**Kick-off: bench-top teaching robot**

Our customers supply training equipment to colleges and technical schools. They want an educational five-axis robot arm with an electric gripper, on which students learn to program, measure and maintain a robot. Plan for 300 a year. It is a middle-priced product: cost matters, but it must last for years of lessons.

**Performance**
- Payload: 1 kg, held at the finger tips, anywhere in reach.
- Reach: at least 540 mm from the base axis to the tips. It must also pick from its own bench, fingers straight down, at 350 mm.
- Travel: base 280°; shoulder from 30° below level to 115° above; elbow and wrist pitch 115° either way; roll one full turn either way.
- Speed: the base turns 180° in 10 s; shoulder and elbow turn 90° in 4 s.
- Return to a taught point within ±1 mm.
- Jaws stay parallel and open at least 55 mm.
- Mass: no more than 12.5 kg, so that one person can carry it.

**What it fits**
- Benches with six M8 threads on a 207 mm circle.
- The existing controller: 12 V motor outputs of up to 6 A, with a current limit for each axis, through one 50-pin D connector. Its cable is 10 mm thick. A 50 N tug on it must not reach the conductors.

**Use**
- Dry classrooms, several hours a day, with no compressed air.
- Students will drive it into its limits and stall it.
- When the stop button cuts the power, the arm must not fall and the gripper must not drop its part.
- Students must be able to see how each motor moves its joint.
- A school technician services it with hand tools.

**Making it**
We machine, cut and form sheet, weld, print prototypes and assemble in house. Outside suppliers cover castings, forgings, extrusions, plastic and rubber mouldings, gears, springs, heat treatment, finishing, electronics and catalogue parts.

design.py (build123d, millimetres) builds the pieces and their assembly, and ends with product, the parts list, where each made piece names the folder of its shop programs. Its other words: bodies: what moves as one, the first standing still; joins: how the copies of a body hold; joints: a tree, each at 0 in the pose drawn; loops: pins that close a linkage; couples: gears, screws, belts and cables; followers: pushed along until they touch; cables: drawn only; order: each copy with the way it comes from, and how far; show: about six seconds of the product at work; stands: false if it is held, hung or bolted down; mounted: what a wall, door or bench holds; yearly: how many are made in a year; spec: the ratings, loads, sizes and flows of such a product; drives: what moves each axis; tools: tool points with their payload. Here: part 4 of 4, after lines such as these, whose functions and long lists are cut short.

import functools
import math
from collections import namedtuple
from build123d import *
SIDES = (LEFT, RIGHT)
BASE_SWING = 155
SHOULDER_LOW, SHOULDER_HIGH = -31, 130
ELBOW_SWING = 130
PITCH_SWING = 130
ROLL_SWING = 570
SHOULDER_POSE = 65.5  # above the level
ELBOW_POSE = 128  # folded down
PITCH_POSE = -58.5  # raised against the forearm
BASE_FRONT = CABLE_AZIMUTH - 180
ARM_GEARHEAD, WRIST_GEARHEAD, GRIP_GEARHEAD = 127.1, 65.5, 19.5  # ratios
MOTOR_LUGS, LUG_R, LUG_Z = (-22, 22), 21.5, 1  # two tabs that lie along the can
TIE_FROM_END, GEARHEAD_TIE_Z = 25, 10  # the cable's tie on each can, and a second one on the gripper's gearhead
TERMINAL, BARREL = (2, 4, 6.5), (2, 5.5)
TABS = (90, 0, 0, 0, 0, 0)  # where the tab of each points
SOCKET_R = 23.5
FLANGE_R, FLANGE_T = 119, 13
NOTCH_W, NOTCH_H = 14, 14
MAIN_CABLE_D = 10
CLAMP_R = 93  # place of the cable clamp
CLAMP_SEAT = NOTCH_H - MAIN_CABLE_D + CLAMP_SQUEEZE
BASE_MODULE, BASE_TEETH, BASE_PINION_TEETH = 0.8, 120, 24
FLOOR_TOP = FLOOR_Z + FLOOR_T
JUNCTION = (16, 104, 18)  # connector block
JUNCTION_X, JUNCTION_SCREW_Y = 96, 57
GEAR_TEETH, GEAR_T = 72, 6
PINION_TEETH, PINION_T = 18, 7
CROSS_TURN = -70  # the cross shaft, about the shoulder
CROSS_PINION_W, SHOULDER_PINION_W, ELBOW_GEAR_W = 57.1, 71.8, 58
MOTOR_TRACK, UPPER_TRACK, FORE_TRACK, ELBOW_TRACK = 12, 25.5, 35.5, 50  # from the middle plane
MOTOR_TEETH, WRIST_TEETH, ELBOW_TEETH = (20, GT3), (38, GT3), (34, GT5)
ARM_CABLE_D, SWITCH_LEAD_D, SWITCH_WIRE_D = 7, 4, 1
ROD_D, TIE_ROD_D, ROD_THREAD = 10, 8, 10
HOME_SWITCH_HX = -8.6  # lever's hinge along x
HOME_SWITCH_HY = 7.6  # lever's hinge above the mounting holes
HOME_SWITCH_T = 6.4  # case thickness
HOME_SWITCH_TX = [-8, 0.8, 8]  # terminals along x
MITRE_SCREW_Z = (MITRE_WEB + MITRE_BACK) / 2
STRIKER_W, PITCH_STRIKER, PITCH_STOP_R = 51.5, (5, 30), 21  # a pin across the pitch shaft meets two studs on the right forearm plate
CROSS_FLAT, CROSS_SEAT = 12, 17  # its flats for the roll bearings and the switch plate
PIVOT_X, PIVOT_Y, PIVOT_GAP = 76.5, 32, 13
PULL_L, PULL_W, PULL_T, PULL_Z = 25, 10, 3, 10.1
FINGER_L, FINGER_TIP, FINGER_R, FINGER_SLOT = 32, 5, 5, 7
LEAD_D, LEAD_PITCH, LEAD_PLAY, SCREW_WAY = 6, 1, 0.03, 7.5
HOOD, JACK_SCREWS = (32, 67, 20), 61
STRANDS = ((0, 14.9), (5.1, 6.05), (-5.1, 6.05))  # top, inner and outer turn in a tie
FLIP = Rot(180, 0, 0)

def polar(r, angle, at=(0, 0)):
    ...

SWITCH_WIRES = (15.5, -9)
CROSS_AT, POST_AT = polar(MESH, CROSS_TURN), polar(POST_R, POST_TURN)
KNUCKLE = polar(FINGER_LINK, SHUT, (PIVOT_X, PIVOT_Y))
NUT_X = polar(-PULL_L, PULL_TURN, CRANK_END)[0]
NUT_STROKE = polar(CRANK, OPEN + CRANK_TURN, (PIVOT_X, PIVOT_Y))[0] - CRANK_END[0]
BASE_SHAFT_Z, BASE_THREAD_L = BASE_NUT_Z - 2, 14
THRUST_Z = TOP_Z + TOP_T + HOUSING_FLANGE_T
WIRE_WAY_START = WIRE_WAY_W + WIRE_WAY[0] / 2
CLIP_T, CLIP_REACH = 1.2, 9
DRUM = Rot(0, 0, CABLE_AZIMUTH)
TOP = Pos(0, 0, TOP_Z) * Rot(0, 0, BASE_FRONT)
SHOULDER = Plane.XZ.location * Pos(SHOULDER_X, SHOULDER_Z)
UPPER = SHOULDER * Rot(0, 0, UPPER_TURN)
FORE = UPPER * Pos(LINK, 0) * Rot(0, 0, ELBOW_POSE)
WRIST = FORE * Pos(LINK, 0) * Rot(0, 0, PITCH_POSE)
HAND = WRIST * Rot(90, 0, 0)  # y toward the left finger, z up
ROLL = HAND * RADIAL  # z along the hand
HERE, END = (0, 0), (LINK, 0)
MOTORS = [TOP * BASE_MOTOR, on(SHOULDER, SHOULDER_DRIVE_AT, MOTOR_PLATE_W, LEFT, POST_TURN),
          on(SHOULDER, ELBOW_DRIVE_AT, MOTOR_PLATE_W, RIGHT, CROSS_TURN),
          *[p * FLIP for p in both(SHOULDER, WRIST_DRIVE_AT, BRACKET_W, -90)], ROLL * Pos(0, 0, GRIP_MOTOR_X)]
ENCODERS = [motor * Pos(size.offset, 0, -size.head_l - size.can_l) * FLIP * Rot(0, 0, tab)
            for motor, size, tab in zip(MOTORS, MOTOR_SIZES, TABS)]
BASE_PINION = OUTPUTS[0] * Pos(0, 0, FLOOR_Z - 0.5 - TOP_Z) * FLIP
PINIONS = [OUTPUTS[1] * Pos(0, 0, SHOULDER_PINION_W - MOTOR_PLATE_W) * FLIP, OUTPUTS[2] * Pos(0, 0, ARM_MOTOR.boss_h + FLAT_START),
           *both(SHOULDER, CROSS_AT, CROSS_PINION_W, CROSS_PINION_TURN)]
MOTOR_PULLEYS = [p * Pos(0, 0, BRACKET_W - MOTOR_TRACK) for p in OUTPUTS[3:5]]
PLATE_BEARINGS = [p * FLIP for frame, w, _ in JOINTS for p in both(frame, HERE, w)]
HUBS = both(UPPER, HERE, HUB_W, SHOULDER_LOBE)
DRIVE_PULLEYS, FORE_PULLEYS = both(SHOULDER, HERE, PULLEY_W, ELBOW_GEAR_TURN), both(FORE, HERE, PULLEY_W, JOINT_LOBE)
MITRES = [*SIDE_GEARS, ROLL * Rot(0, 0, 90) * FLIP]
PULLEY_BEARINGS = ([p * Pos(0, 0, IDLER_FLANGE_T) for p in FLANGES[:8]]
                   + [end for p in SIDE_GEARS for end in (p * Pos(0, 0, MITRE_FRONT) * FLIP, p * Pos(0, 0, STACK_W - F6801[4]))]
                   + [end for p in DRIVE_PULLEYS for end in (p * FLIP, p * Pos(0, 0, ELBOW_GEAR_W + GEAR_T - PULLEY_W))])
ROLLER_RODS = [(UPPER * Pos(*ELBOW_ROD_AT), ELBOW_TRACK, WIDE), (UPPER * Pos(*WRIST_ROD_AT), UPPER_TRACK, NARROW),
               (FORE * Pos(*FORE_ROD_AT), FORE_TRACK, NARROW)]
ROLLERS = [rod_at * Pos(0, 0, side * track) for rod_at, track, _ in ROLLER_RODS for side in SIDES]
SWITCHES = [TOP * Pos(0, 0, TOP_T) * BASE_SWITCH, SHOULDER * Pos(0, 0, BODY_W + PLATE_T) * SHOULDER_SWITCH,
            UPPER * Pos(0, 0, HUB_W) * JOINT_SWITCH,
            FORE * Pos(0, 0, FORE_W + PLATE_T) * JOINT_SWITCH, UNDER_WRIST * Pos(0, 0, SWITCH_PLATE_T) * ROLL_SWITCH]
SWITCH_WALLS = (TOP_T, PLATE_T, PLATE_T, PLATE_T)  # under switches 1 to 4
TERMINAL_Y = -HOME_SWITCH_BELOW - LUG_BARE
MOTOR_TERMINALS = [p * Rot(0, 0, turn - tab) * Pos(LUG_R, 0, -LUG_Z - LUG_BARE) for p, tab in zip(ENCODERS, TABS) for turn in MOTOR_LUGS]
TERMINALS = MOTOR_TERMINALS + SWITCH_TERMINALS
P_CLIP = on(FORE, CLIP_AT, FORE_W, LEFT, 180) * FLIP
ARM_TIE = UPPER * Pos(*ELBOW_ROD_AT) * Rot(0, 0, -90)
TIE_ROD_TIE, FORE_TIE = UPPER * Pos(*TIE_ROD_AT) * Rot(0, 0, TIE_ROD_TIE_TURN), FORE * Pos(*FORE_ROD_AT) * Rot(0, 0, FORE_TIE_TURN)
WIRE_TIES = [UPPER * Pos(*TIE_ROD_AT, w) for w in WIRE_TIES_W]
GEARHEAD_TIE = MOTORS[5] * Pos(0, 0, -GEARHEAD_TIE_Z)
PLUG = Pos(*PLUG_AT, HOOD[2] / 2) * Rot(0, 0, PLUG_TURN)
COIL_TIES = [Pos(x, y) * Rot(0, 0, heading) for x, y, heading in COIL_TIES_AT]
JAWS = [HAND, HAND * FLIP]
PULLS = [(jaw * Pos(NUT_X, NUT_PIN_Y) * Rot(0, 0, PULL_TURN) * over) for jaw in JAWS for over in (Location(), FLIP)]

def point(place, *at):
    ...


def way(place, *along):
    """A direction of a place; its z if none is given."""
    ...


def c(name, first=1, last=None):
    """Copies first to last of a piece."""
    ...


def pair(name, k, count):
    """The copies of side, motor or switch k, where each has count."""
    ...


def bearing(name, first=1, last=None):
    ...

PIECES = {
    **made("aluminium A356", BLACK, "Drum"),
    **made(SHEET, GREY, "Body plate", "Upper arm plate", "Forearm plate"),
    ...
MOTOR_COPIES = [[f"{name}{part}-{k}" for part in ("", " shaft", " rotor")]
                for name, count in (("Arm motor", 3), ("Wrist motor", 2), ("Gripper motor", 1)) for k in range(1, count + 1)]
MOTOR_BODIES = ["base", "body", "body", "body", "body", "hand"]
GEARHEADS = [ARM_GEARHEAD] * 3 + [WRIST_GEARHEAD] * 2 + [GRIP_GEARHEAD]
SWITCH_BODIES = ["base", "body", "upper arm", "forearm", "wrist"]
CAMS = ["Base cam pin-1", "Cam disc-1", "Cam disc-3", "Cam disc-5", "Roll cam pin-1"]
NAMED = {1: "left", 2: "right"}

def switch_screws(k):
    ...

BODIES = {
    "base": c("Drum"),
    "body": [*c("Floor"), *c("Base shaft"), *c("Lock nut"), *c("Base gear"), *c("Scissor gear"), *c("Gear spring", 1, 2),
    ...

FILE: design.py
for k, side in NAMED.items():
    BODIES |= {
        f"{side} elbow gear": [*c("Elbow drive pulley", k), *c("Joint gear", k + 1), *c("Elbow gear screw", 4 * k - 3, 4 * k),
                               *c("Pulley bearing", 11 + 2 * k, 12 + 2 * k)],
        f"{side} shoulder pulley": [*c("Double pulley", k), *c("Pulley flange", 2 * k - 1, 2 * k), *c("Pulley bearing", 2 * k - 1, 2 * k)],
        f"{side} elbow pulley": [*c("Double pulley", k + 2), *c("Pulley flange", 2 * k + 3, 2 * k + 4),
                                 *c("Pulley bearing", 2 * k + 3, 2 * k + 4)],
        f"{side} side gear": [*c("Wrist pulley", k), *c("Mitre gear", k), *c("Mitre set screw", k), *c("Pulley flange", k + 8),
                              *c("Pulley bearing", 2 * k + 7, 2 * k + 8)],
        f"{side} inner link": [*c("Inner link", k), *c("Link bush", 2 * k - 1, 2 * k), *c("Link washer", 2 * k - 1, 2 * k),
                               *c("Crank bolt", k), *c("Crank nut", k)],
        f"{side} outer link": c("Outer link", k),
        f"{side} finger": [*c("Finger", k), *c("Pad", k), *c("Finger pin", 4 * k - 1, 4 * k), *c("Pin clip", 4 * k - 1, 4 * k)],
    }

PULLEYS = c("Double pulley", 1, 4) + c("Wrist pulley", 1, 2) + c("Elbow drive pulley", 1, 2)
PLATES = c("Body plate", 1, 2) + c("Upper arm plate", 1, 2) + c("Forearm plate", 1, 2)
PRESSED = [
    ("Base shaft-1", "Floor-1"), ("Base shaft-1", "Base gear-1"), ("Base cam pin-1", "Base gear-1"),
    ("Roll cam pin-1", "Gripper bridge-1"), ("Screw bush-1", "Roll sleeve-1"), ("Pitch striker-1", "Wrist cross-1"),
    *[(name, "Top plate-1") for name in c("Stop pin", 1, 2)],
    *[(name, "Floor-1") for name in c("Striker pin") + c("Foot dowel", 1, 4) + c("Plate dowel", 1, 4)],
    *[(name, "Gripper bridge-1") for name in c("Bridge pin", 1, 2)],
    *zip(c("Cross bearing", 1, 2), ("Shoulder motor plate-1", "Elbow motor plate-1")), *zip(c("Joint bearing", 1, 6), PLATES),
    *[(name, "Bearing housing-1") for name in c("Base bearing", 1, 2)], *[(name, "Base shaft-1") for name in c("Cable bush", 1, 2)],
    *[(name, "Wrist cross-1") for name in c("Roll bearing", 1, 2)],
    *[(name, PULLEYS[k // 2]) for k, name in enumerate(c("Pulley bearing", 1, 16))],
]
CASES = [copies[0] for copies in MOTOR_COPIES]
TIED = [*zip(c("Cable tie", 1, 7), CASES + CASES[-1:]), ("Arm tie-1", "Elbow roller rod-1"), ("Forearm tie-1", "Forearm rod-1"),
        *[(name, "Tie rod-1") for name in c("Tie rod tie") + c("Wire tie", 1, 2)]]
JOINS = [
    *[[*copies, "press"] for copies in PRESSED], *[[*copies, "tie"] for copies in TIED],
    *[[f"Pad-{k}", f"Finger-{k}", "glue"] for k in NAMED],
    *[[name, f"Encoder board-{k}", "solder"] for k in range(1, 7) for name in c("Encoder socket", k) + pair("Encoder sensor", k, 2)],
    *[[name, tabs, "clamp"] for k, tabs in enumerate(CASES + c("Home switch terminals", 1, 5), 1) for name in pair("Push-on terminal", k, 2)],
]


def hinge(name, carrier, moves, place, turn=None, **more):
    return {"name": name, "type": "hinge", "on": carrier, "moves": moves, "at": point(place), "axis": way(place),
            **({"range": turn} if turn else {}), **more}


def wheel(name, carrier, place):
    return hinge(name, carrier, name, place)


HOME = BASE_FRONT - 180
LIFT = Rot(180, 0, 0)  # positive angles lift a link

JOINT_LIST = [
    hinge("base", "base", "body", Pos(0, 0, THRUST_Z), [HOME - BASE_SWING, HOME + BASE_SWING]),
    hinge("shoulder", "body", "upper arm", SHOULDER * LIFT, [SHOULDER_LOW - SHOULDER_POSE, SHOULDER_HIGH - SHOULDER_POSE]),
    hinge("elbow", "upper arm", "forearm", FORE * LIFT, [ELBOW_POSE - ELBOW_SWING, ELBOW_POSE + ELBOW_SWING]),
    hinge("pitch", "forearm", "wrist", WRIST * LIFT, [PITCH_POSE - PITCH_SWING, PITCH_POSE + PITCH_SWING]),
    hinge("roll", "wrist", "hand", ROLL, [-ROLL_SWING, ROLL_SWING]),
    {"name": "grip", "type": "slide", "on": "hand", "moves": "nut", "at": point(HAND, NUT_X, 0, 0), "axis": way(ROLL),
     "range": [0, round(NUT_STROKE, 2)]},
    wheel("cross shaft", "body", SHOULDER * Pos(*CROSS_AT)),
    *[wheel(f"output {k}", carrier, place) for k, (carrier, place) in enumerate(zip(MOTOR_BODIES, MOTORS), 1)],
    *[wheel(f"rotor {k}", carrier, place * FLIP) for k, (carrier, place) in enumerate(zip(MOTOR_BODIES, ENCODERS), 1)],
    *[wheel(f"roller {k}", "upper arm" if k < 5 else "forearm", place) for k, place in enumerate(ROLLERS, 1)],
    *[hinge(f"switch lever {k}", carrier, f"switch lever {k}", place * Pos(HOME_SWITCH_HX, HOME_SWITCH_HY, HOME_SWITCH_T / 2) * FLIP,
            [0, 10.5]) for k, (carrier, place) in enumerate(zip(SWITCH_BODIES, SWITCHES), 1)],
    *[hinge(f"pull link {k}", "nut", f"pull link {k}", place * Pos(0, 0, PULL_Z + PULL_T / 2)) for k, place in enumerate(PULLS, 1)],
]
LOOPS = [{"between": [f"pull link {k}", f"{NAMED[(k + 1) // 2]} inner link"], "at": point(place, PULL_L, 0, PULL_Z + PULL_T / 2),
          "axis": way(HAND)} for k, place in enumerate(PULLS, 1)]
for (k, side), sign, jaw in zip(NAMED.items(), SIDES, JAWS):
    JOINT_LIST += [
        wheel(f"{side} elbow gear", "body", SHOULDER * Pos(0, 0, sign * ELBOW_GEAR_W)),
        wheel(f"{side} shoulder pulley", "upper arm", SHOULDER * Pos(0, 0, sign * (MOTOR_TRACK + UPPER_TRACK) / 2)),
        wheel(f"{side} elbow pulley", "forearm", FORE * Pos(0, 0, sign * (UPPER_TRACK + FORE_TRACK) / 2)),
        wheel(f"{side} side gear", "wrist", WRIST * Pos(0, 0, sign * MITRE_SCREW_Z)),
        wheel(f"{side} inner link", "hand", jaw * Pos(PIVOT_X, PIVOT_Y)),
        wheel(f"{side} outer link", "hand", jaw * Pos(PIVOT_X, PIVOT_Y + PIVOT_GAP)),
        wheel(f"{side} finger", f"{side} inner link", jaw * Pos(*KNUCKLE)),
    ]
    LOOPS.append({"between": [f"{side} outer link", f"{side} finger"], "at": point(jaw, KNUCKLE[0], KNUCKLE[1] + PIVOT_GAP, 0),
                  "axis": way(HAND)})


def geared(follows, drive, ratio, *between, **more):
    return {"follows": follows, "drive": drive, "ratio": ratio, "between": list(between), **more}


def belted(follows, drive, loop, *between):
    return {"follows": follows, "drive": drive, "between": list(between), "belt": loop}


# The belts pass the joints: the elbow's gears turn by shoulder + elbow, the wrist's pulleys by shoulder + elbow + pitch +- roll.
SPUR = GEAR_TEETH / PINION_TEETH
COUPLES = [
    geared("output 1", "base", -BASE_TEETH / BASE_PINION_TEETH, "Base pinion-1", "Base gear-1"),
    geared("output 2", "shoulder", SPUR, "Pinion-1", "Joint gear-1"),
    *[belted(f"{side} elbow gear", "elbow", f"Elbow belt-{k}", f"Elbow drive pulley-{k}", f"Forearm pulley-{k}")
      for k, side in NAMED.items()],
    geared("cross shaft", "right elbow gear", -SPUR, "Pinion-4", "Joint gear-3"),
    geared("output 3", "cross shaft", 1, "Pinion-2", "Pinion-4"),
    *[couple for (k, side), sign in zip(NAMED.items(), SIDES) for couple in (
        geared(f"{side} side gear", "roll", sign, f"Mitre gear-{k}", "Mitre gear-3"),
        belted(f"{side} elbow pulley", f"{side} side gear", f"Forearm belt-{k}", f"Double pulley-{k + 2}", f"Wrist pulley-{k}"),
        belted(f"{side} shoulder pulley", f"{side} elbow pulley", f"Upper arm belt-{k}", f"Double pulley-{k}", f"Double pulley-{k + 2}"),
        belted(f"output {k + 3}", f"{side} shoulder pulley", f"Motor belt-{k}", f"Motor pulley-{k}", f"Double pulley-{k}"))],
    geared("output 6", "grip", -360 / LEAD_PITCH, "Lead screw-1", "Lead nut-1"),
    *[geared(f"rotor {k}", f"output {k}", ratio, copies[2], copies[1], unit=True)
      for k, (ratio, copies) in enumerate(zip(GEARHEADS, MOTOR_COPIES), 1)],
]


def put(names, toward=None, travel=30, **more):
    return {"put": names, **({"from": toward, "travel": travel} if toward else {}), **more}


def group(name, *steps):
    return {"group": name, "steps": list(steps)}


def looped(names):
    return {"put": names, "in_place": "threaded"}


def tied(names):
    return {"put": names, "in_place": "tied"}


def back(place, *along):
    return [-v for v in way(place, *along)]


ABOVE, BELOW, OUT = [0, 0, 1], [0, 0, -1], {1: [0, -1, 0], 2: [0, 1, 0]}
X = (1, 0, 0)


def terminal_steps(k):
    """The two leads of motor k, or of switch k - 6."""
    return [put(pair("Push-on terminal", k, 2), back(TERMINALS[2 * k - 1]), 7)]


def encoder_steps(k):
    out = way(ENCODERS[k - 1])
    return [group(f"encoder board {k}", put(c("Encoder board", k)), put(pair("Encoder sensor", k, 2), out),
                  put(c("Encoder socket", k), back(ENCODERS[k - 1]))),
            put([f"@encoder board {k}"], out), put(c("Encoder disc", k), out), put(c("Disc set screw", k), way(ENCODERS[k - 1], *X), 12),
            put(c("Encoder housing", k), out), put(pair("Encoder screw", k, 2), out), tied(c("Cable tie", k))]


def switch_steps(k):
    out = way(SWITCHES[k - 1])
    return [put([f"Home switch{part}-{k}" for part in ("", " lever", " terminals")], out),
            *[put(c("Switch nut plate", k), back(SWITCHES[k - 1]))] * (k < 5), put(switch_screws(k) + c("Grommet", k) * (k < 5), out),
            *terminal_steps(k + 6)]


def pulley_group(k, *steps):
    """Pulley k with its two bearings, and the flanges under them."""
    steps = [put([PULLEYS[k - 1]]), *steps]
    for n in (2 * k - 1, 2 * k):
        flange = n if n < 9 else {10: 9, 12: 10}.get(n)
        if flange:
            steps.append(put(c("Pulley flange", flange), way(PULLEY_BEARINGS[n - 1])))
        steps.append(put(bearing("Pulley bearing", n), way(PULLEY_BEARINGS[n - 1])))
    return group(f"pulley {k}", *steps)


def plate_group(k, *steps):
    return group(f"plate {k}", put([PLATES[k - 1]]), put(bearing("Joint bearing", k), way(PLATE_BEARINGS[k - 1])), *steps)


def rod_group(k, name, rollers):
    clips = way(ROLLER_RODS[k - 1][0], -1, 0, 0)
    return group(f"rod {k}", put(c(name)), *[put([roller], OUT[n], 60) for n, roller in enumerate(rollers, 1)],
                 put(pair("Roller clip", k, 4), clips))


def sides(steps):
    return [step for k in NAMED for step in steps(k, OUT[k])]


FRONT, REAR, HAND_UP, HAND_DOWN = way(ROLL), back(ROLL), way(HAND), back(HAND)
ORDER = [
    # base
    put(c("Drum")),
    group("top", put(c("Top plate")), put(c("Stop pin", 1, 2), ABOVE),
          group("housing", put(c("Bearing housing")), put(bearing("Base bearing"), BELOW, 60),
                put(["Outer spacer-1", "Inner spacer-1"], BELOW, 60), put(bearing("Base bearing", 2), BELOW)),
          put(["@housing"], ABOVE, 70), put(c("Housing screw", 1, 4), ABOVE),
          group("motor 1", put(MOTOR_COPIES[0]), *terminal_steps(1), *encoder_steps(1)), put(["@motor 1"], BELOW, 60),
          put(c("Base motor screw", 1, 2), ABOVE),
          put(c("Base pinion"), ABOVE), put(c("Pinion set screw", 5), way(BASE_PINION, *X)), *switch_steps(1)),
    put(["@top"], ABOVE, 130), put(c("Drum screw", 1, 6), ABOVE), put(["Thrust washer-1", "Thrust cage-1"], ABOVE),
    # A pin in the winding hole keeps the scissor gear wound against its springs until it meshes.
    group("gears", put(c("Base gear")), put(c("Base cam pin"), BELOW), put(c("Scissor gear"), ABOVE), put(c("Gear spring", 1, 2), ABOVE)),
    group("floor", put(c("Floor")), put(c("Striker pin"), BELOW), put(c("Foot dowel", 1, 4), ABOVE),
          *sides(lambda k, out: [put(pair("Plate dowel", k, 2), out)]), put(["@gears"], BELOW), put(c("Base shaft"), ABOVE, 100),
          put(c("Base gear screw", 1, 4), ABOVE)),
    # The shaft slides through its bearings, and the lock nut, which sets their play, draws them against the housing's shoulder.
    put(["@floor"], ABOVE, 100), put(c("Lock nut"), BELOW, 150), put(c("Cable bush"), ABOVE), put(c("Cable bush", 2), BELOW, 150),
    put(c("Cable clamp"), BELOW), put(c("Clamp screw", 1, 2), BELOW), put(["Plug hood-1", "Plug shell-1"], ABOVE), tied(c("Coil tie", 1, 2)),
    # drives in the body; the elbow's motor lies under the shoulder's, and goes first
    put(c("Junction block"), ABOVE), put(c("Junction screw", 1, 2), ABOVE),
    *[step for k in (2, 1) for step in (
        group(f"motor {k + 1}", put([("Shoulder motor plate-1", "Elbow motor plate-1")[k - 1]]), put(c("Cross bearing", k), OUT[k]),
              group(f"encoded motor {k + 1}", put(MOTOR_COPIES[k]), *terminal_steps(k + 1), *encoder_steps(k + 1)),
              put([f"@encoded motor {k + 1}"], OUT[3 - k], 40), put(pair("Motor screw", k, 2), OUT[k]), put(c("Pinion", k), OUT[k]),
              put(c("Motor post", k), OUT[k]), put(c("Stay screw", k), OUT[3 - k])),
        put([f"@motor {k + 1}"], ABOVE, 150), put(pair("Foot screw", k, 2), ABOVE, 140))],
    put(c("Pinion set screw", 2), way(PINIONS[1], *X), 15), put(c("Cross shaft"), OUT[2], 150),
    *sides(lambda k, out: [put(c("Pinion", k + 2), out), put(c("Pinion set screw", k + 2), way(PINIONS[k + 1], *X), 15)]),
    # wrist and gripper
    group("wrist", put(c("Wrist cross")), put(bearing("Roll bearing"), REAR), put(bearing("Roll bearing", 2), FRONT),
          group("sleeve", put(c("Roll sleeve")), put(c("Screw bush"), FRONT), put(c("Mitre gear", 3), FRONT, 70),
                put(c("Mitre set screw", 3), way(MITRES[2], *X))),
          put(["@sleeve"], REAR, 70), put(c("Shim ring"), FRONT),
          group("bridge", put(c("Gripper bridge")), put(c("Roll cam pin"), way(HAND, 0, -1, 0))),
          put(["@bridge"], FRONT), put(c("Bridge pin", 1, 2), HAND_UP),
          # The gripper's drive is a cartridge that slides into the sleeve, and comes out again, with no press fit.
          group("motor 6", put(MOTOR_COPIES[5]), put(c("Coupling"), FRONT), put(c("Coupling set screw"), HAND_DOWN),
                put(c("Motor flange"), FRONT), put(c("Gripper motor screw", 1, 3), FRONT),
                group("screw", put(c("Lead screw")), put(bearing("Screw bearing"), REAR), put(bearing("Screw bearing", 2), FRONT, 90)),
                put(["@screw"], FRONT), put(c("Coupling set screw", 2), HAND_DOWN)),
          put(["@motor 6"], REAR, 120), put(c("Flange screw", 1, 4), REAR, 100), *terminal_steps(6), *encoder_steps(6),
          tied(c("Cable tie", 7)),
          # The nut enters the open end of the fork, and the motor is run to draw it on.
          put(c("Lead nut"), FRONT, 55), put(c("Nut stop washer"), FRONT), put(c("Nut stop screw"), FRONT),
          *sides(lambda k, out: [
              put(c("Inner link", k), FRONT, 50), put(c("Outer link", k), FRONT, 50),
              group(f"finger {k}", put(c("Finger", k)), put(c("Pad", k), OUT[3 - k])), put([f"@finger {k}"], FRONT),
              put(pair("Finger pin", k, 4), HAND_UP), put(pair("Pin clip", k, 4), REAR, 6),
              put(c("Link bush", 2 * k - 1), HAND_UP), put(c("Link bush", 2 * k), HAND_DOWN),
              put(c("Pull link", (1, 4)[k - 1]), HAND_UP), put(c("Pull link", (2, 3)[k - 1]), HAND_DOWN),
              put(c("Link washer", 2 * k - 1), HAND_UP), put(c("Link washer", 2 * k), HAND_DOWN),
              put(c("Crank bolt", k), HAND_DOWN, 50), put(c("Crank nut", k), HAND_UP),
              put(c("Nut pin", k), HAND_UP, 40), put(c("Pin clip", k + 8), REAR, 10)]),
          # The roll switch's wires are laid in their groove before the shims go on.
          put(c("Roll switch plate"), HAND_DOWN), put(c("Switch plate screw", 1, 2), HAND_DOWN), *switch_steps(5),
          *sides(lambda k, out: [put(c("Wrist shim", k), out, 60)])),
    # The arm, from its middle outward, with its shafts in a jig. The endless belts are laid round their loose pulleys, and slide on with them.
    group("arm", put(c("Elbow shaft")), put(c("Long spacer"), OUT[1], 110), put(c("Shoulder shaft"), OUT[1], 200),
          put(c("Short spacer"), OUT[1], 110), put(["@wrist"], FRONT, 200),
          *sides(lambda k, out: [
              pulley_group(k), pulley_group(k + 2),
              pulley_group(k + 4, put(c("Mitre gear", k), OUT[3 - k]), put(c("Mitre set screw", k), way(MITRES[k - 1], *X))),
              group(f"wrist belts {k}", put([f"@pulley {k}"]), looped(c("Motor belt", k)), looped(c("Upper arm belt", k)),
                    put([f"@pulley {k + 2}"], way(UPPER, -1, 0, 0), 2), looped(c("Forearm belt", k)),
                    put([f"@pulley {k + 4}"], way(FORE, -1, 0, 0), 2)),
              put([f"@wrist belts {k}"], out, 110), put(c("Short spacer", k + 1), out, 80), put(c("Wrist shim", k + 2), out),
              put(c("Wrist spacer", k), out)]),
          put(c("Pitch striker"), FRONT, 35),
          rod_group(2, "Wrist roller rod", c("Narrow roller", 1, 2)), put(["@rod 2"], way(UPPER, 0, -1, 0)),
          rod_group(3, "Forearm rod", c("Narrow roller", 3, 4)), put(["@rod 3"], way(FORE, 0, -1, 0)),
          put(["Elbow roller rod-1", "Tie rod-1"], OUT[1], 160),
          *sides(lambda k, out: [
              put(c("Forearm pulley", k), out, 50), put(c("Pulley set screw", k), way(FORE_PULLEYS[k - 1], *X)),
              put(c("Roller clip", 2 * k - 1), way(UPPER, -1, 0, 0)),
              pulley_group(k + 6, put(c("Joint gear", k + 1), out), put(pair("Elbow gear screw", k, 4), out)),
              group(f"elbow belt {k}", put([f"@pulley {k + 6}"]), looped(c("Elbow belt", k)), put(c("Wide roller", k), way(UPPER, 0, 1, 0))),
              put([f"@elbow belt {k}"], out, 60), put(c("Roller clip", 2 * k), way(UPPER, -1, 0, 0)),
              plate_group(k + 4, *([put(c("Cable clip"), OUT[2]), put(c("Clip screw"), out), put(c("Clip nut"), OUT[2]), *switch_steps(4)]
                                   if k == 1 else [put(c("Pitch stop", 1, 2), OUT[1]), put(c("Pitch stop screw", 1, 2), out)])),
              put([f"@plate {k + 4}"], out),
              put(c("Rod washer", k + 4), out), put(c("Plate screw", 4 * k + 1, 4 * k + 4) + c("Rod screw", k + 4), out),
              plate_group(k + 2, put(c("Shoulder hub", k), out), put(c("Shoulder stop", k), out),
                          put(c("Shoulder stop screw", k), OUT[3 - k]),
                          *([put(c("Joint gear"), OUT[2]), put(c("Shoulder gear screw", 1, 4), OUT[2]), *switch_steps(3)] if k == 1
                            else [put(c("Plate screw", 1, 4), OUT[1]), put(c("Elbow stop"), OUT[1]), put(c("Elbow stop screw"), out)])),
              put([f"@plate {k + 2}"], out, 40), put(c("Hub set screw", k), way(HUBS[k - 1], *X)),
              put(c("Rod washer", k) + c("Rod washer", k + 2) + c("Tie rod washer", k), out),
              put(c("Rod screw", k) + c("Rod screw", k + 2) + c("Tie rod screw", k), out)])),
    put(["@arm"], way(SHOULDER, *polar(-1, CROSS_TURN), 0), 120, aside={"Pinion-1": [0, -7.5, 0]}),
    put(c("Pinion set screw"), way(PINIONS[0], *X), 15),
    # Each wrist motor slides in from its side, its pulley into the hanging belt, and is drawn forward in its slots.
    *sides(lambda k, out: [
        group(f"motor {k + 3}", put(MOTOR_COPIES[k + 2]), put(c("Wrist motor bracket", k), OUT[3 - k]),
              put(pair("Motor screw", k + 2, 2), OUT[3 - k]), put(c("Motor pulley", k), OUT[3 - k]),
              put(c("Pinion set screw", k + 5), way(MOTOR_PULLEYS[k - 1], *X))),
        put([f"@motor {k + 3}"], out, 100), put(pair("Bracket washer", k, 2), ABOVE, 15), put(pair("Bracket screw", k, 2), ABOVE, 15),
        *terminal_steps(k + 3)]),
    # body plates and cams
    *sides(lambda k, out: [
        plate_group(k, *[put(c("Cross bar"), OUT[2]), put(c("Bar screw"), out), *switch_steps(2)] * (k == 1)), put([f"@plate {k}"], out, 200),
        put(pair("Post washer", k, 2), out),
        put(pair("Floor screw", k, 3) + pair("Post screw", k, 2) + c("Bar screw", 2) * (k == 2), out), *encoder_steps(k + 3)]),
    tied(["Arm tie-1", "Tie rod tie-1", "Forearm tie-1", *c("Wire tie", 1, 2)]), {"put": c("Circlip", 1, 6), "in_place": "opened"},
    *sides(lambda k, out: [put([f"{name}-{n}" for n in (k, k + 2, k + 4)], out) for name in ("Cam disc", "Disc screw")]),
]


def via(body, place, *spots):
    """Points of a cable on one body; a spot of six numbers gives its direction too."""
    return [(body, point(place, *spot[:3]), way(place, *spot[3:]) if spot[3:] else None) for spot in spots]


def cable(d, finish, *stops):
    """A cable that runs smoothly through its points."""
    points, through = [Vector(at) for _, at, _ in stops], []
    for k, (body, at, along) in enumerate(stops):
        before, after = points[k] - points[max(k - 1, 0)], points[min(k + 1, len(points) - 1)] - points[k]
        mean = before * after.length**2 + after * before.length**2 if before.length and after.length else before + after
        through.append([body, at, [round(v, 3) for v in Vector(along or mean).normalized()]])
    return {"d": d, "finish": finish, "through": through}


WORLD, JACKET = Location(), "#8d8588 plastic"
COIL_D, MOTOR_CABLE_D, LEAD_WIRE_D = 12, 4, 1.3
JUNCTION_TOP = Pos(JUNCTION_X, 0, FLOOR_TOP + JUNCTION[2])
BENCH_Z, CLAMPED_Z, TERMINAL_L = MAIN_CABLE_D / 2, (CLAMP_SEAT + NOTCH_H) / 2, TERMINAL[2] + BARREL[1]


def through_tie(k, strand):
    return via("base", COIL_TIES[k], *[(x, *STRANDS[strand], *X) for x in (-2, 2)])


def on_bench(*spots):
    return via("base", WORLD, *[(*spot, BENCH_Z)[:3] for spot in spots])


def from_junction(x, y):
    return via("body", JUNCTION_TOP, (x, y, 0, 0, 0, 1))


def to_motor(k, *stops):
    """The cable of motor k, under its tie to the encoder's socket, and the two leads that leave it for the terminals on the motor's tabs."""
    body, place, leads = MOTOR_BODIES[k - 1], ENCODERS[k - 1], []
    for n, (lug, colour) in enumerate(zip(MOTOR_LUGS, ("red plastic", "black plastic"))):
        turn = lug - TABS[k - 1]
        steps = math.ceil(abs(turn) / 25) + 1
        round_can = [(*polar(SOCKET_R - 1, turn * step / steps), 4.5 - TIE_FROM_END - 1.5 * n) for step in range(1, steps)]
        leads.append(cable(LEAD_WIRE_D, colour, *via(body, place, (SOCKET_R, 0, 2 - TIE_FROM_END), *round_can),
                           *via(body, MOTOR_TERMINALS[2 * k - 2 + n], (0, 0, -TERMINAL_L, 0, 0, 1))))
    return [cable(MOTOR_CABLE_D, JACKET, *stops, *via(body, place, (SOCKET_R, 0, -TIE_FROM_END, 0, 0, 1), (SOCKET_R, 0, -8, 0, 0, 1))),
            *leads]


def to_switch(k, start, *stops):
    """The two wires of switch k, side by side up through its plate to the terminals on COM and NC."""
    body, place, (x, y) = SWITCH_BODIES[k - 1], SWITCHES[k - 1], SWITCH_WIRES
    end, z, wires = TERMINAL_Y - TERMINAL_L, HOME_SWITCH_T / 2, []
    for n, apart in enumerate((0.6, -0.6)):
        lug = HOME_SWITCH_TX[2 * n]
        loop = [(x, end - 1, z), (x - 8, end - 6.5, z), (lug + 4, end - 5.5, z)] if n == 0 else [(x - 1, end, z), (lug + 3, end - 3, z)]
        up = [(x, y + apart, -SWITCH_WALLS[k - 1] - 1, 0, 0, 1), (x, y + apart, 1, 0, 0, 1)] if k < 5 else []
        beside = [(on_body, list(Vector(at) + Vector(way(place, 0, apart, 0))), along) for on_body, at, along in stops]
        wires.append(cable(SWITCH_WIRE_D, "black plastic", *start[n], *beside, *via(body, place, *up, *loop, (lug, end, z, 0, 1, 0))))
    return wires


def branch(stops, on=0):
    """Where two wires leave a cable, one behind the other."""
    (body, at, along), = stops
    return [[(body, list(Vector(at) + Vector(along).normalized() * (on + step)), None)] for step in (8, 10)]


IN_DRUM = via("base", DRUM, (11, 0, 38, -0.5, 0, 1))
AT_TIE = via("upper arm", ARM_TIE, ((ROD_D + ARM_CABLE_D) / 2, 0, 0, 0, 1, 0))
AT_TIE_ROD = via("upper arm", TIE_ROD_TIE, ((TIE_ROD_D + ARM_CABLE_D) / 2, 0, 0, 0, 0, 1))
AT_FORE_ROD = via("forearm", FORE_TIE, ((ROD_D + ARM_CABLE_D) / 2, 0, 0, 0, 0, 1))
AT_CLIP = via("forearm", P_CLIP, (0, -CLIP_REACH, SWITCH_LEAD_D / 2 + CLIP_T, -1, 0, 0))
COIL_START, COIL_END = via("forearm", FORE, (82, 5, 19, 0.9, 0.4, 0.1)), via("hand", HAND, (-72, 26, 32, -0.3, 0, -1))
TAIL_END = via("hand", HAND, (-48, 12, -57, 0.6, -0.8, 0))
AT_GEARHEAD = via("hand", GEARHEAD_TIE, (SOCKET_R, 0, 0, 0, 0, -1))
# A loose turn round the left wrist spacer is the slack for the pitch
ROUND_WRIST = [*via("forearm", FORE, *[(*polar(14 - k, 90 - 60 * k, END), STRIKER_W) for k in range(4)]),
               *via("wrist", WRIST, *[(*polar(10.5, turn), STRIKER_W) for turn in (-90, -150, -210)])]
WRIST_MOTOR_WAY = ((87, 56, 251), (66, 73, 248), (40, 82, 227), (-13, 83, 221), (-36, 68, 220), (-56, 69, 224), (-61, 73, 226))  # x, w, z

# Supply: the controller, in its own cabinet with mains switch, fuses and the stop button that cuts its drivers, feeds the DD-50 plug.
#   12 V rail: six PWM drivers, each with a resettable fuse and a stall trip. Motors 1 to 3 take 2 A rated and 6 A at stall. The drivers of
#   motors 4 and 5 chop at 2.4 A (1.2 A rated), which keeps their belts within their rating. Each of these five has two pins of 7.5 A and
#   two cores of 0.5 mm2; motor 6 takes 0.9 and 2.8 A, on 0.25 mm2.
#   5 V rail, 0.3 A: six encoder boards of 24 mA, each with 5 V, ground and channels A and B; five home switches, each on two cores to an input.
# Main cable (46 cores): plug, clamp in the drum's foot, hollow base shaft, junction block; motor 1, its encoder and switch 1 branch off in
#   the drum. Behind the clamp its cores lie loose in a braided sleeve, to twist with the base; it is drawn as one cable
# From the junction block: a six-core cable to each of motors 2 to 5 with its encoder, a twin lead to switch 2, and the arm cable (12 cores)
#   to switches 3, 4 and 5 and to the coiled cord (6 cores) of motor 6 and its encoder. There are no brakes and no fans.
# The harness is made on the bench: each lead ends in a push-on terminal or a keyed plug, and nothing is soldered on the robot.
CABLES = [
    cable(MAIN_CABLE_D, JACKET, *via("base", PLUG, (-HOOD[0], 0, 0, -1, 0, 0)), *on_bench((-207, -44, 12), (-231, -73, 14)),
          *through_tie(0, 0),
          *on_bench((-263, -156, 14), (-253, -198, 15), (-229, -238, 15), (-190, -260, 15), (-140, -259, 15), (-94, -240, 15)),
          *through_tie(1, 0),
          *on_bench((-43, -189, 15.5), (-47, -161, 13), (-67, -130, 6), (-97, -104), (-154, -81), (-210, -82)), *through_tie(0, 1),
          *on_bench((-255, -153), (-247, -196), (-225, -233), (-189, -254), (-140, -253), (-96, -235)), *through_tie(1, 1),
          *on_bench((-39, -181), (-38, -151), (-57, -121), (-85, -96), (-122, -74), (-175, -57), (-227, -71)), *through_tie(0, 2),
          *on_bench((-268, -153), (-259, -201), (-233, -244), (-191, -267), (-138, -266), (-89, -246)), *through_tie(1, 2),
          *on_bench((-11, -187, 5), (22, -165, 6), (40, -138, 7)),
          *via("base", DRUM, (FLANGE_R - 4, 0, 7.5, -1, 0, 0.05), (CLAMP_R, 0, CLAMPED_Z, -1, 0, 0), (58, 0, CLAMPED_Z, -1, 0, 0)),
          *IN_DRUM, *via("base", WORLD, (0, 0, 85, 0, 0, 1)),
          *via("body", WORLD, (0, 0, BASE_SHAFT_Z - 2, 0, 0, 1), (0, 0, FLOOR_TOP + 1, 0, 0, 1), (9, 0, 239), (39, 0, 250), (60, 0, 242),
               (64, 0, 239), (JUNCTION_X - JUNCTION[0] / 2, 0, FLOOR_TOP + 10, 1, 0, -0.3))),
    # The arm cable keeps to the middle lane, between the belts, and is tied to three rods. The bow in the body is the slack for the
    # shoulder, and the loop that hangs under the elbow is the slack for that joint.
    cable(ARM_CABLE_D, JACKET, *from_junction(0, -30), *via("body", WORLD, (101, -40, 262), (103, -44, 292), (88, -24, 330), (50, 0, 350)),
          *via("upper arm", UPPER, (15, -36, 0), (52, -11, 0)), *AT_TIE,
          *via("upper arm", UPPER, (114, 1, -9), (140, 5, -17), (154, 8, -12)), *AT_TIE_ROD,
          *via("upper arm", UPPER, (154, 13, 12), (140, 24, 17), (115, 37, 15), (101, 48, 7), (105, 59, -4)),
          *via("forearm", FORE, (110, 41, -14), (98, 28, -17), (82, 12, -17), (71, 0, -12)), *AT_FORE_ROD,
          *via("forearm", FORE, (71, -1, 12)), *COIL_START),
    # A cord of 3 mm in 21 coils, 0.6 m in all, between the motor and the left belt: the roll winds up to 0.26 m of it round the motor.
    cable(COIL_D, JACKET, *COIL_START, *COIL_END),
    cable(ARM_CABLE_D, JACKET, *COIL_END, *via("hand", HAND, (-77, 26, 2), (-73, 25, -21), (-61, 20, -45)), *TAIL_END),
    cable(SWITCH_LEAD_D, JACKET, *via("forearm", FORE, (68, -3, 8), (73, -13, 18), (79, -20, 32), (93, -14, 51), (113, 3, 54.5)), *AT_CLIP,
          *via("forearm", P_CLIP, (-12, -CLIP_REACH, SWITCH_LEAD_D / 2 + CLIP_T, -1, 0, 0))),
    *to_motor(1, *IN_DRUM, *via("base", ENCODERS[0], (40, -28, 10), (58, -12, -24), (50, -6, -38), (35, -3, -41), (29, -1, -37))),
    *to_motor(2, *from_junction(3, -14), *via("body", WORLD, (90, -17, 275), (66, -24, 305), (59, -19, 307))),
    *to_motor(3, *from_junction(-3, 18), *via("body", WORLD, (88, 17, 246), (74, 18, 254), (38, 20, 258), (24, 14, 259))),
    *[lead for k, side in zip(NAMED, SIDES)
      for lead in to_motor(k + 3, *from_junction(0, -48 * side), *via("body", WORLD, *[(x, -side * w, z) for x, w, z in WRIST_MOTOR_WAY]))],
    *to_motor(6, *TAIL_END, *via("hand", HAND, (-45, 3, -47), (-50, 0, -33)), *AT_GEARHEAD),
    *to_switch(1, branch(IN_DRUM), *via("base", TOP, (-28, 36, -70), (-39, 50, -20))),
    *to_switch(2, [from_junction(-3, -44), from_junction(3, -44)], *via("body", WORLD, (80, -58, 258), (45, -84, 244), (-15, -84, 262),
            (-32, -80, 288), (-36, -83, 298))),
    *to_switch(3, branch(AT_TIE_ROD, -4), *via("upper arm", UPPER, (165, 7.5, 16)),
               *[stop for tie in WIRE_TIES for stop in via("upper arm", tie, (TIE_ROD_D / 2 + SWITCH_WIRE_D, 0, 0, 0, 0, 1))],
               *via("upper arm", UPPER, (169, -3, 67), (170.5, -11, 66))),
    *to_switch(4, branch(AT_CLIP, 2), *via("forearm", FORE, (156, 3, 52), (167, -10, 51))),
    # The roll switch rides on the wrist: its wires enter the left spacer, and run under the side gear in the shaft's groove.
    *to_switch(5, branch(AT_CLIP, 2), *via("forearm", FORE, (165, 12, STRIKER_W), (200, 14, STRIKER_W)), *ROUND_WRIST,
               *via("wrist", WRIST, (0, 8, STRIKER_W, 0, -1, 0), (0, 5, STRIKER_W - 3, 0, 0, -1), (0, 5, WIRE_WAY_START + 3, 0, 0, -1),
                    (0, 9, WIRE_WAY_START, 0, 1, 0), (0, CROSS_SEAT + 2, WIRE_WAY_START, 0, 1, 0))),
]


def hand_down(upper, fore):
    """Joint values for links at these angles above the level, with the hand pointing down."""
    return {"shoulder": upper - SHOULDER_POSE, "elbow": fore - upper + ELBOW_POSE, "pitch": -90 - fore + PITCH_POSE}


OVER_BENCH, AT_BENCH = hand_down(40, -30), hand_down(-4, -50)
STALL, GEARHEAD_SHARE, STAGE_SHARE = 0.106, 0.66, 0.97  # N m of a motor; what a gearhead, and a pair of gears or a belt, hand on


def rating(ratio, stages):
    """Peak is the motor's stall; rated is taken as a third of it"""
    peak = STALL * ratio * GEARHEAD_SHARE * STAGE_SHARE**stages
    return {"rated": round(peak / 3, 1), "peak": round(peak)}


STALL_AMPS, WRIST_AMPS = 6, {"rated": 1.2, "peak": 2.4}  # where the drivers of the two wrist motors chop
WRIST_STALL = 2 * STALL * WRIST_GEARHEAD * WRIST_TEETH[0] / MOTOR_TEETH[0] * GEARHEAD_SHARE * STAGE_SHARE**4
WRIST_RATING = {word: round(WRIST_STALL * amps / STALL_AMPS) for word, amps in WRIST_AMPS.items()}

product = {
    "name": "Five-axis teaching robot arm",
    "yearly": 300,
    "pieces": PIECES,
    "bodies": BODIES,
    "joins": JOINS,
    "joints": JOINT_LIST,
    "loops": LOOPS,
    "couples": COUPLES,
    "followers": [{"joint": f"switch lever {k}", "between": [f"Home switch lever-{k}", cam], "toward": -1}
                  for k, cam in enumerate(CAMS, 1)],
    "drives": [
        {"joint": "base", "by": MOTOR_COPIES[0][:2], **rating(ARM_GEARHEAD * BASE_TEETH / BASE_PINION_TEETH, 1), "speed": 20},
        {"joint": "shoulder", "by": MOTOR_COPIES[1][:2], **rating(ARM_GEARHEAD * SPUR, 1), "speed": 26.3},
        {"joint": "elbow", "by": MOTOR_COPIES[2][:2], **rating(ARM_GEARHEAD * SPUR, 3), "speed": 26.3, "with": "shoulder"},
        {"joint": "pitch", "by": MOTOR_COPIES[3][:2], **WRIST_RATING, "speed": 83, "with": "roll"},
        {"joint": "roll", "by": MOTOR_COPIES[4][:2], **WRIST_RATING, "speed": 106, "with": "pitch"},
        {"joint": "grip", "by": MOTOR_COPIES[5][:2], "rated": 200, "peak": 600, "speed": 6},  # at the nut; rated, 54 N on each pad
    ],
    "tools": [{"on": "Gripper bridge-1", "at": point(HAND, KNUCKLE[0] + FINGER_L, 0, 0), "payload_kg": 1}],
    "cables": CABLES,
    "order": ORDER,
    "show": [
        {"move": {**OVER_BENCH, "grip": NUT_STROKE}, "seconds": 1.5},
        {"move": AT_BENCH, "seconds": 1},
        {"move": {"grip": 7}, "seconds": 0.5},
        {"move": OVER_BENCH, "seconds": 0.8},
        {"move": {"base": -160, "roll": 90}, "seconds": 1.8},
        {"move": AT_BENCH, "seconds": 0.8},
        {"move": {"grip": NUT_STROKE}, "seconds": 0.5},
    ],
    "stands": False,
    "mounted": ["Drum-1"],
    "spec": {"grams": 11300, "volts": 12, "mates": [["Drum-1", "PCD 207"]]},
}
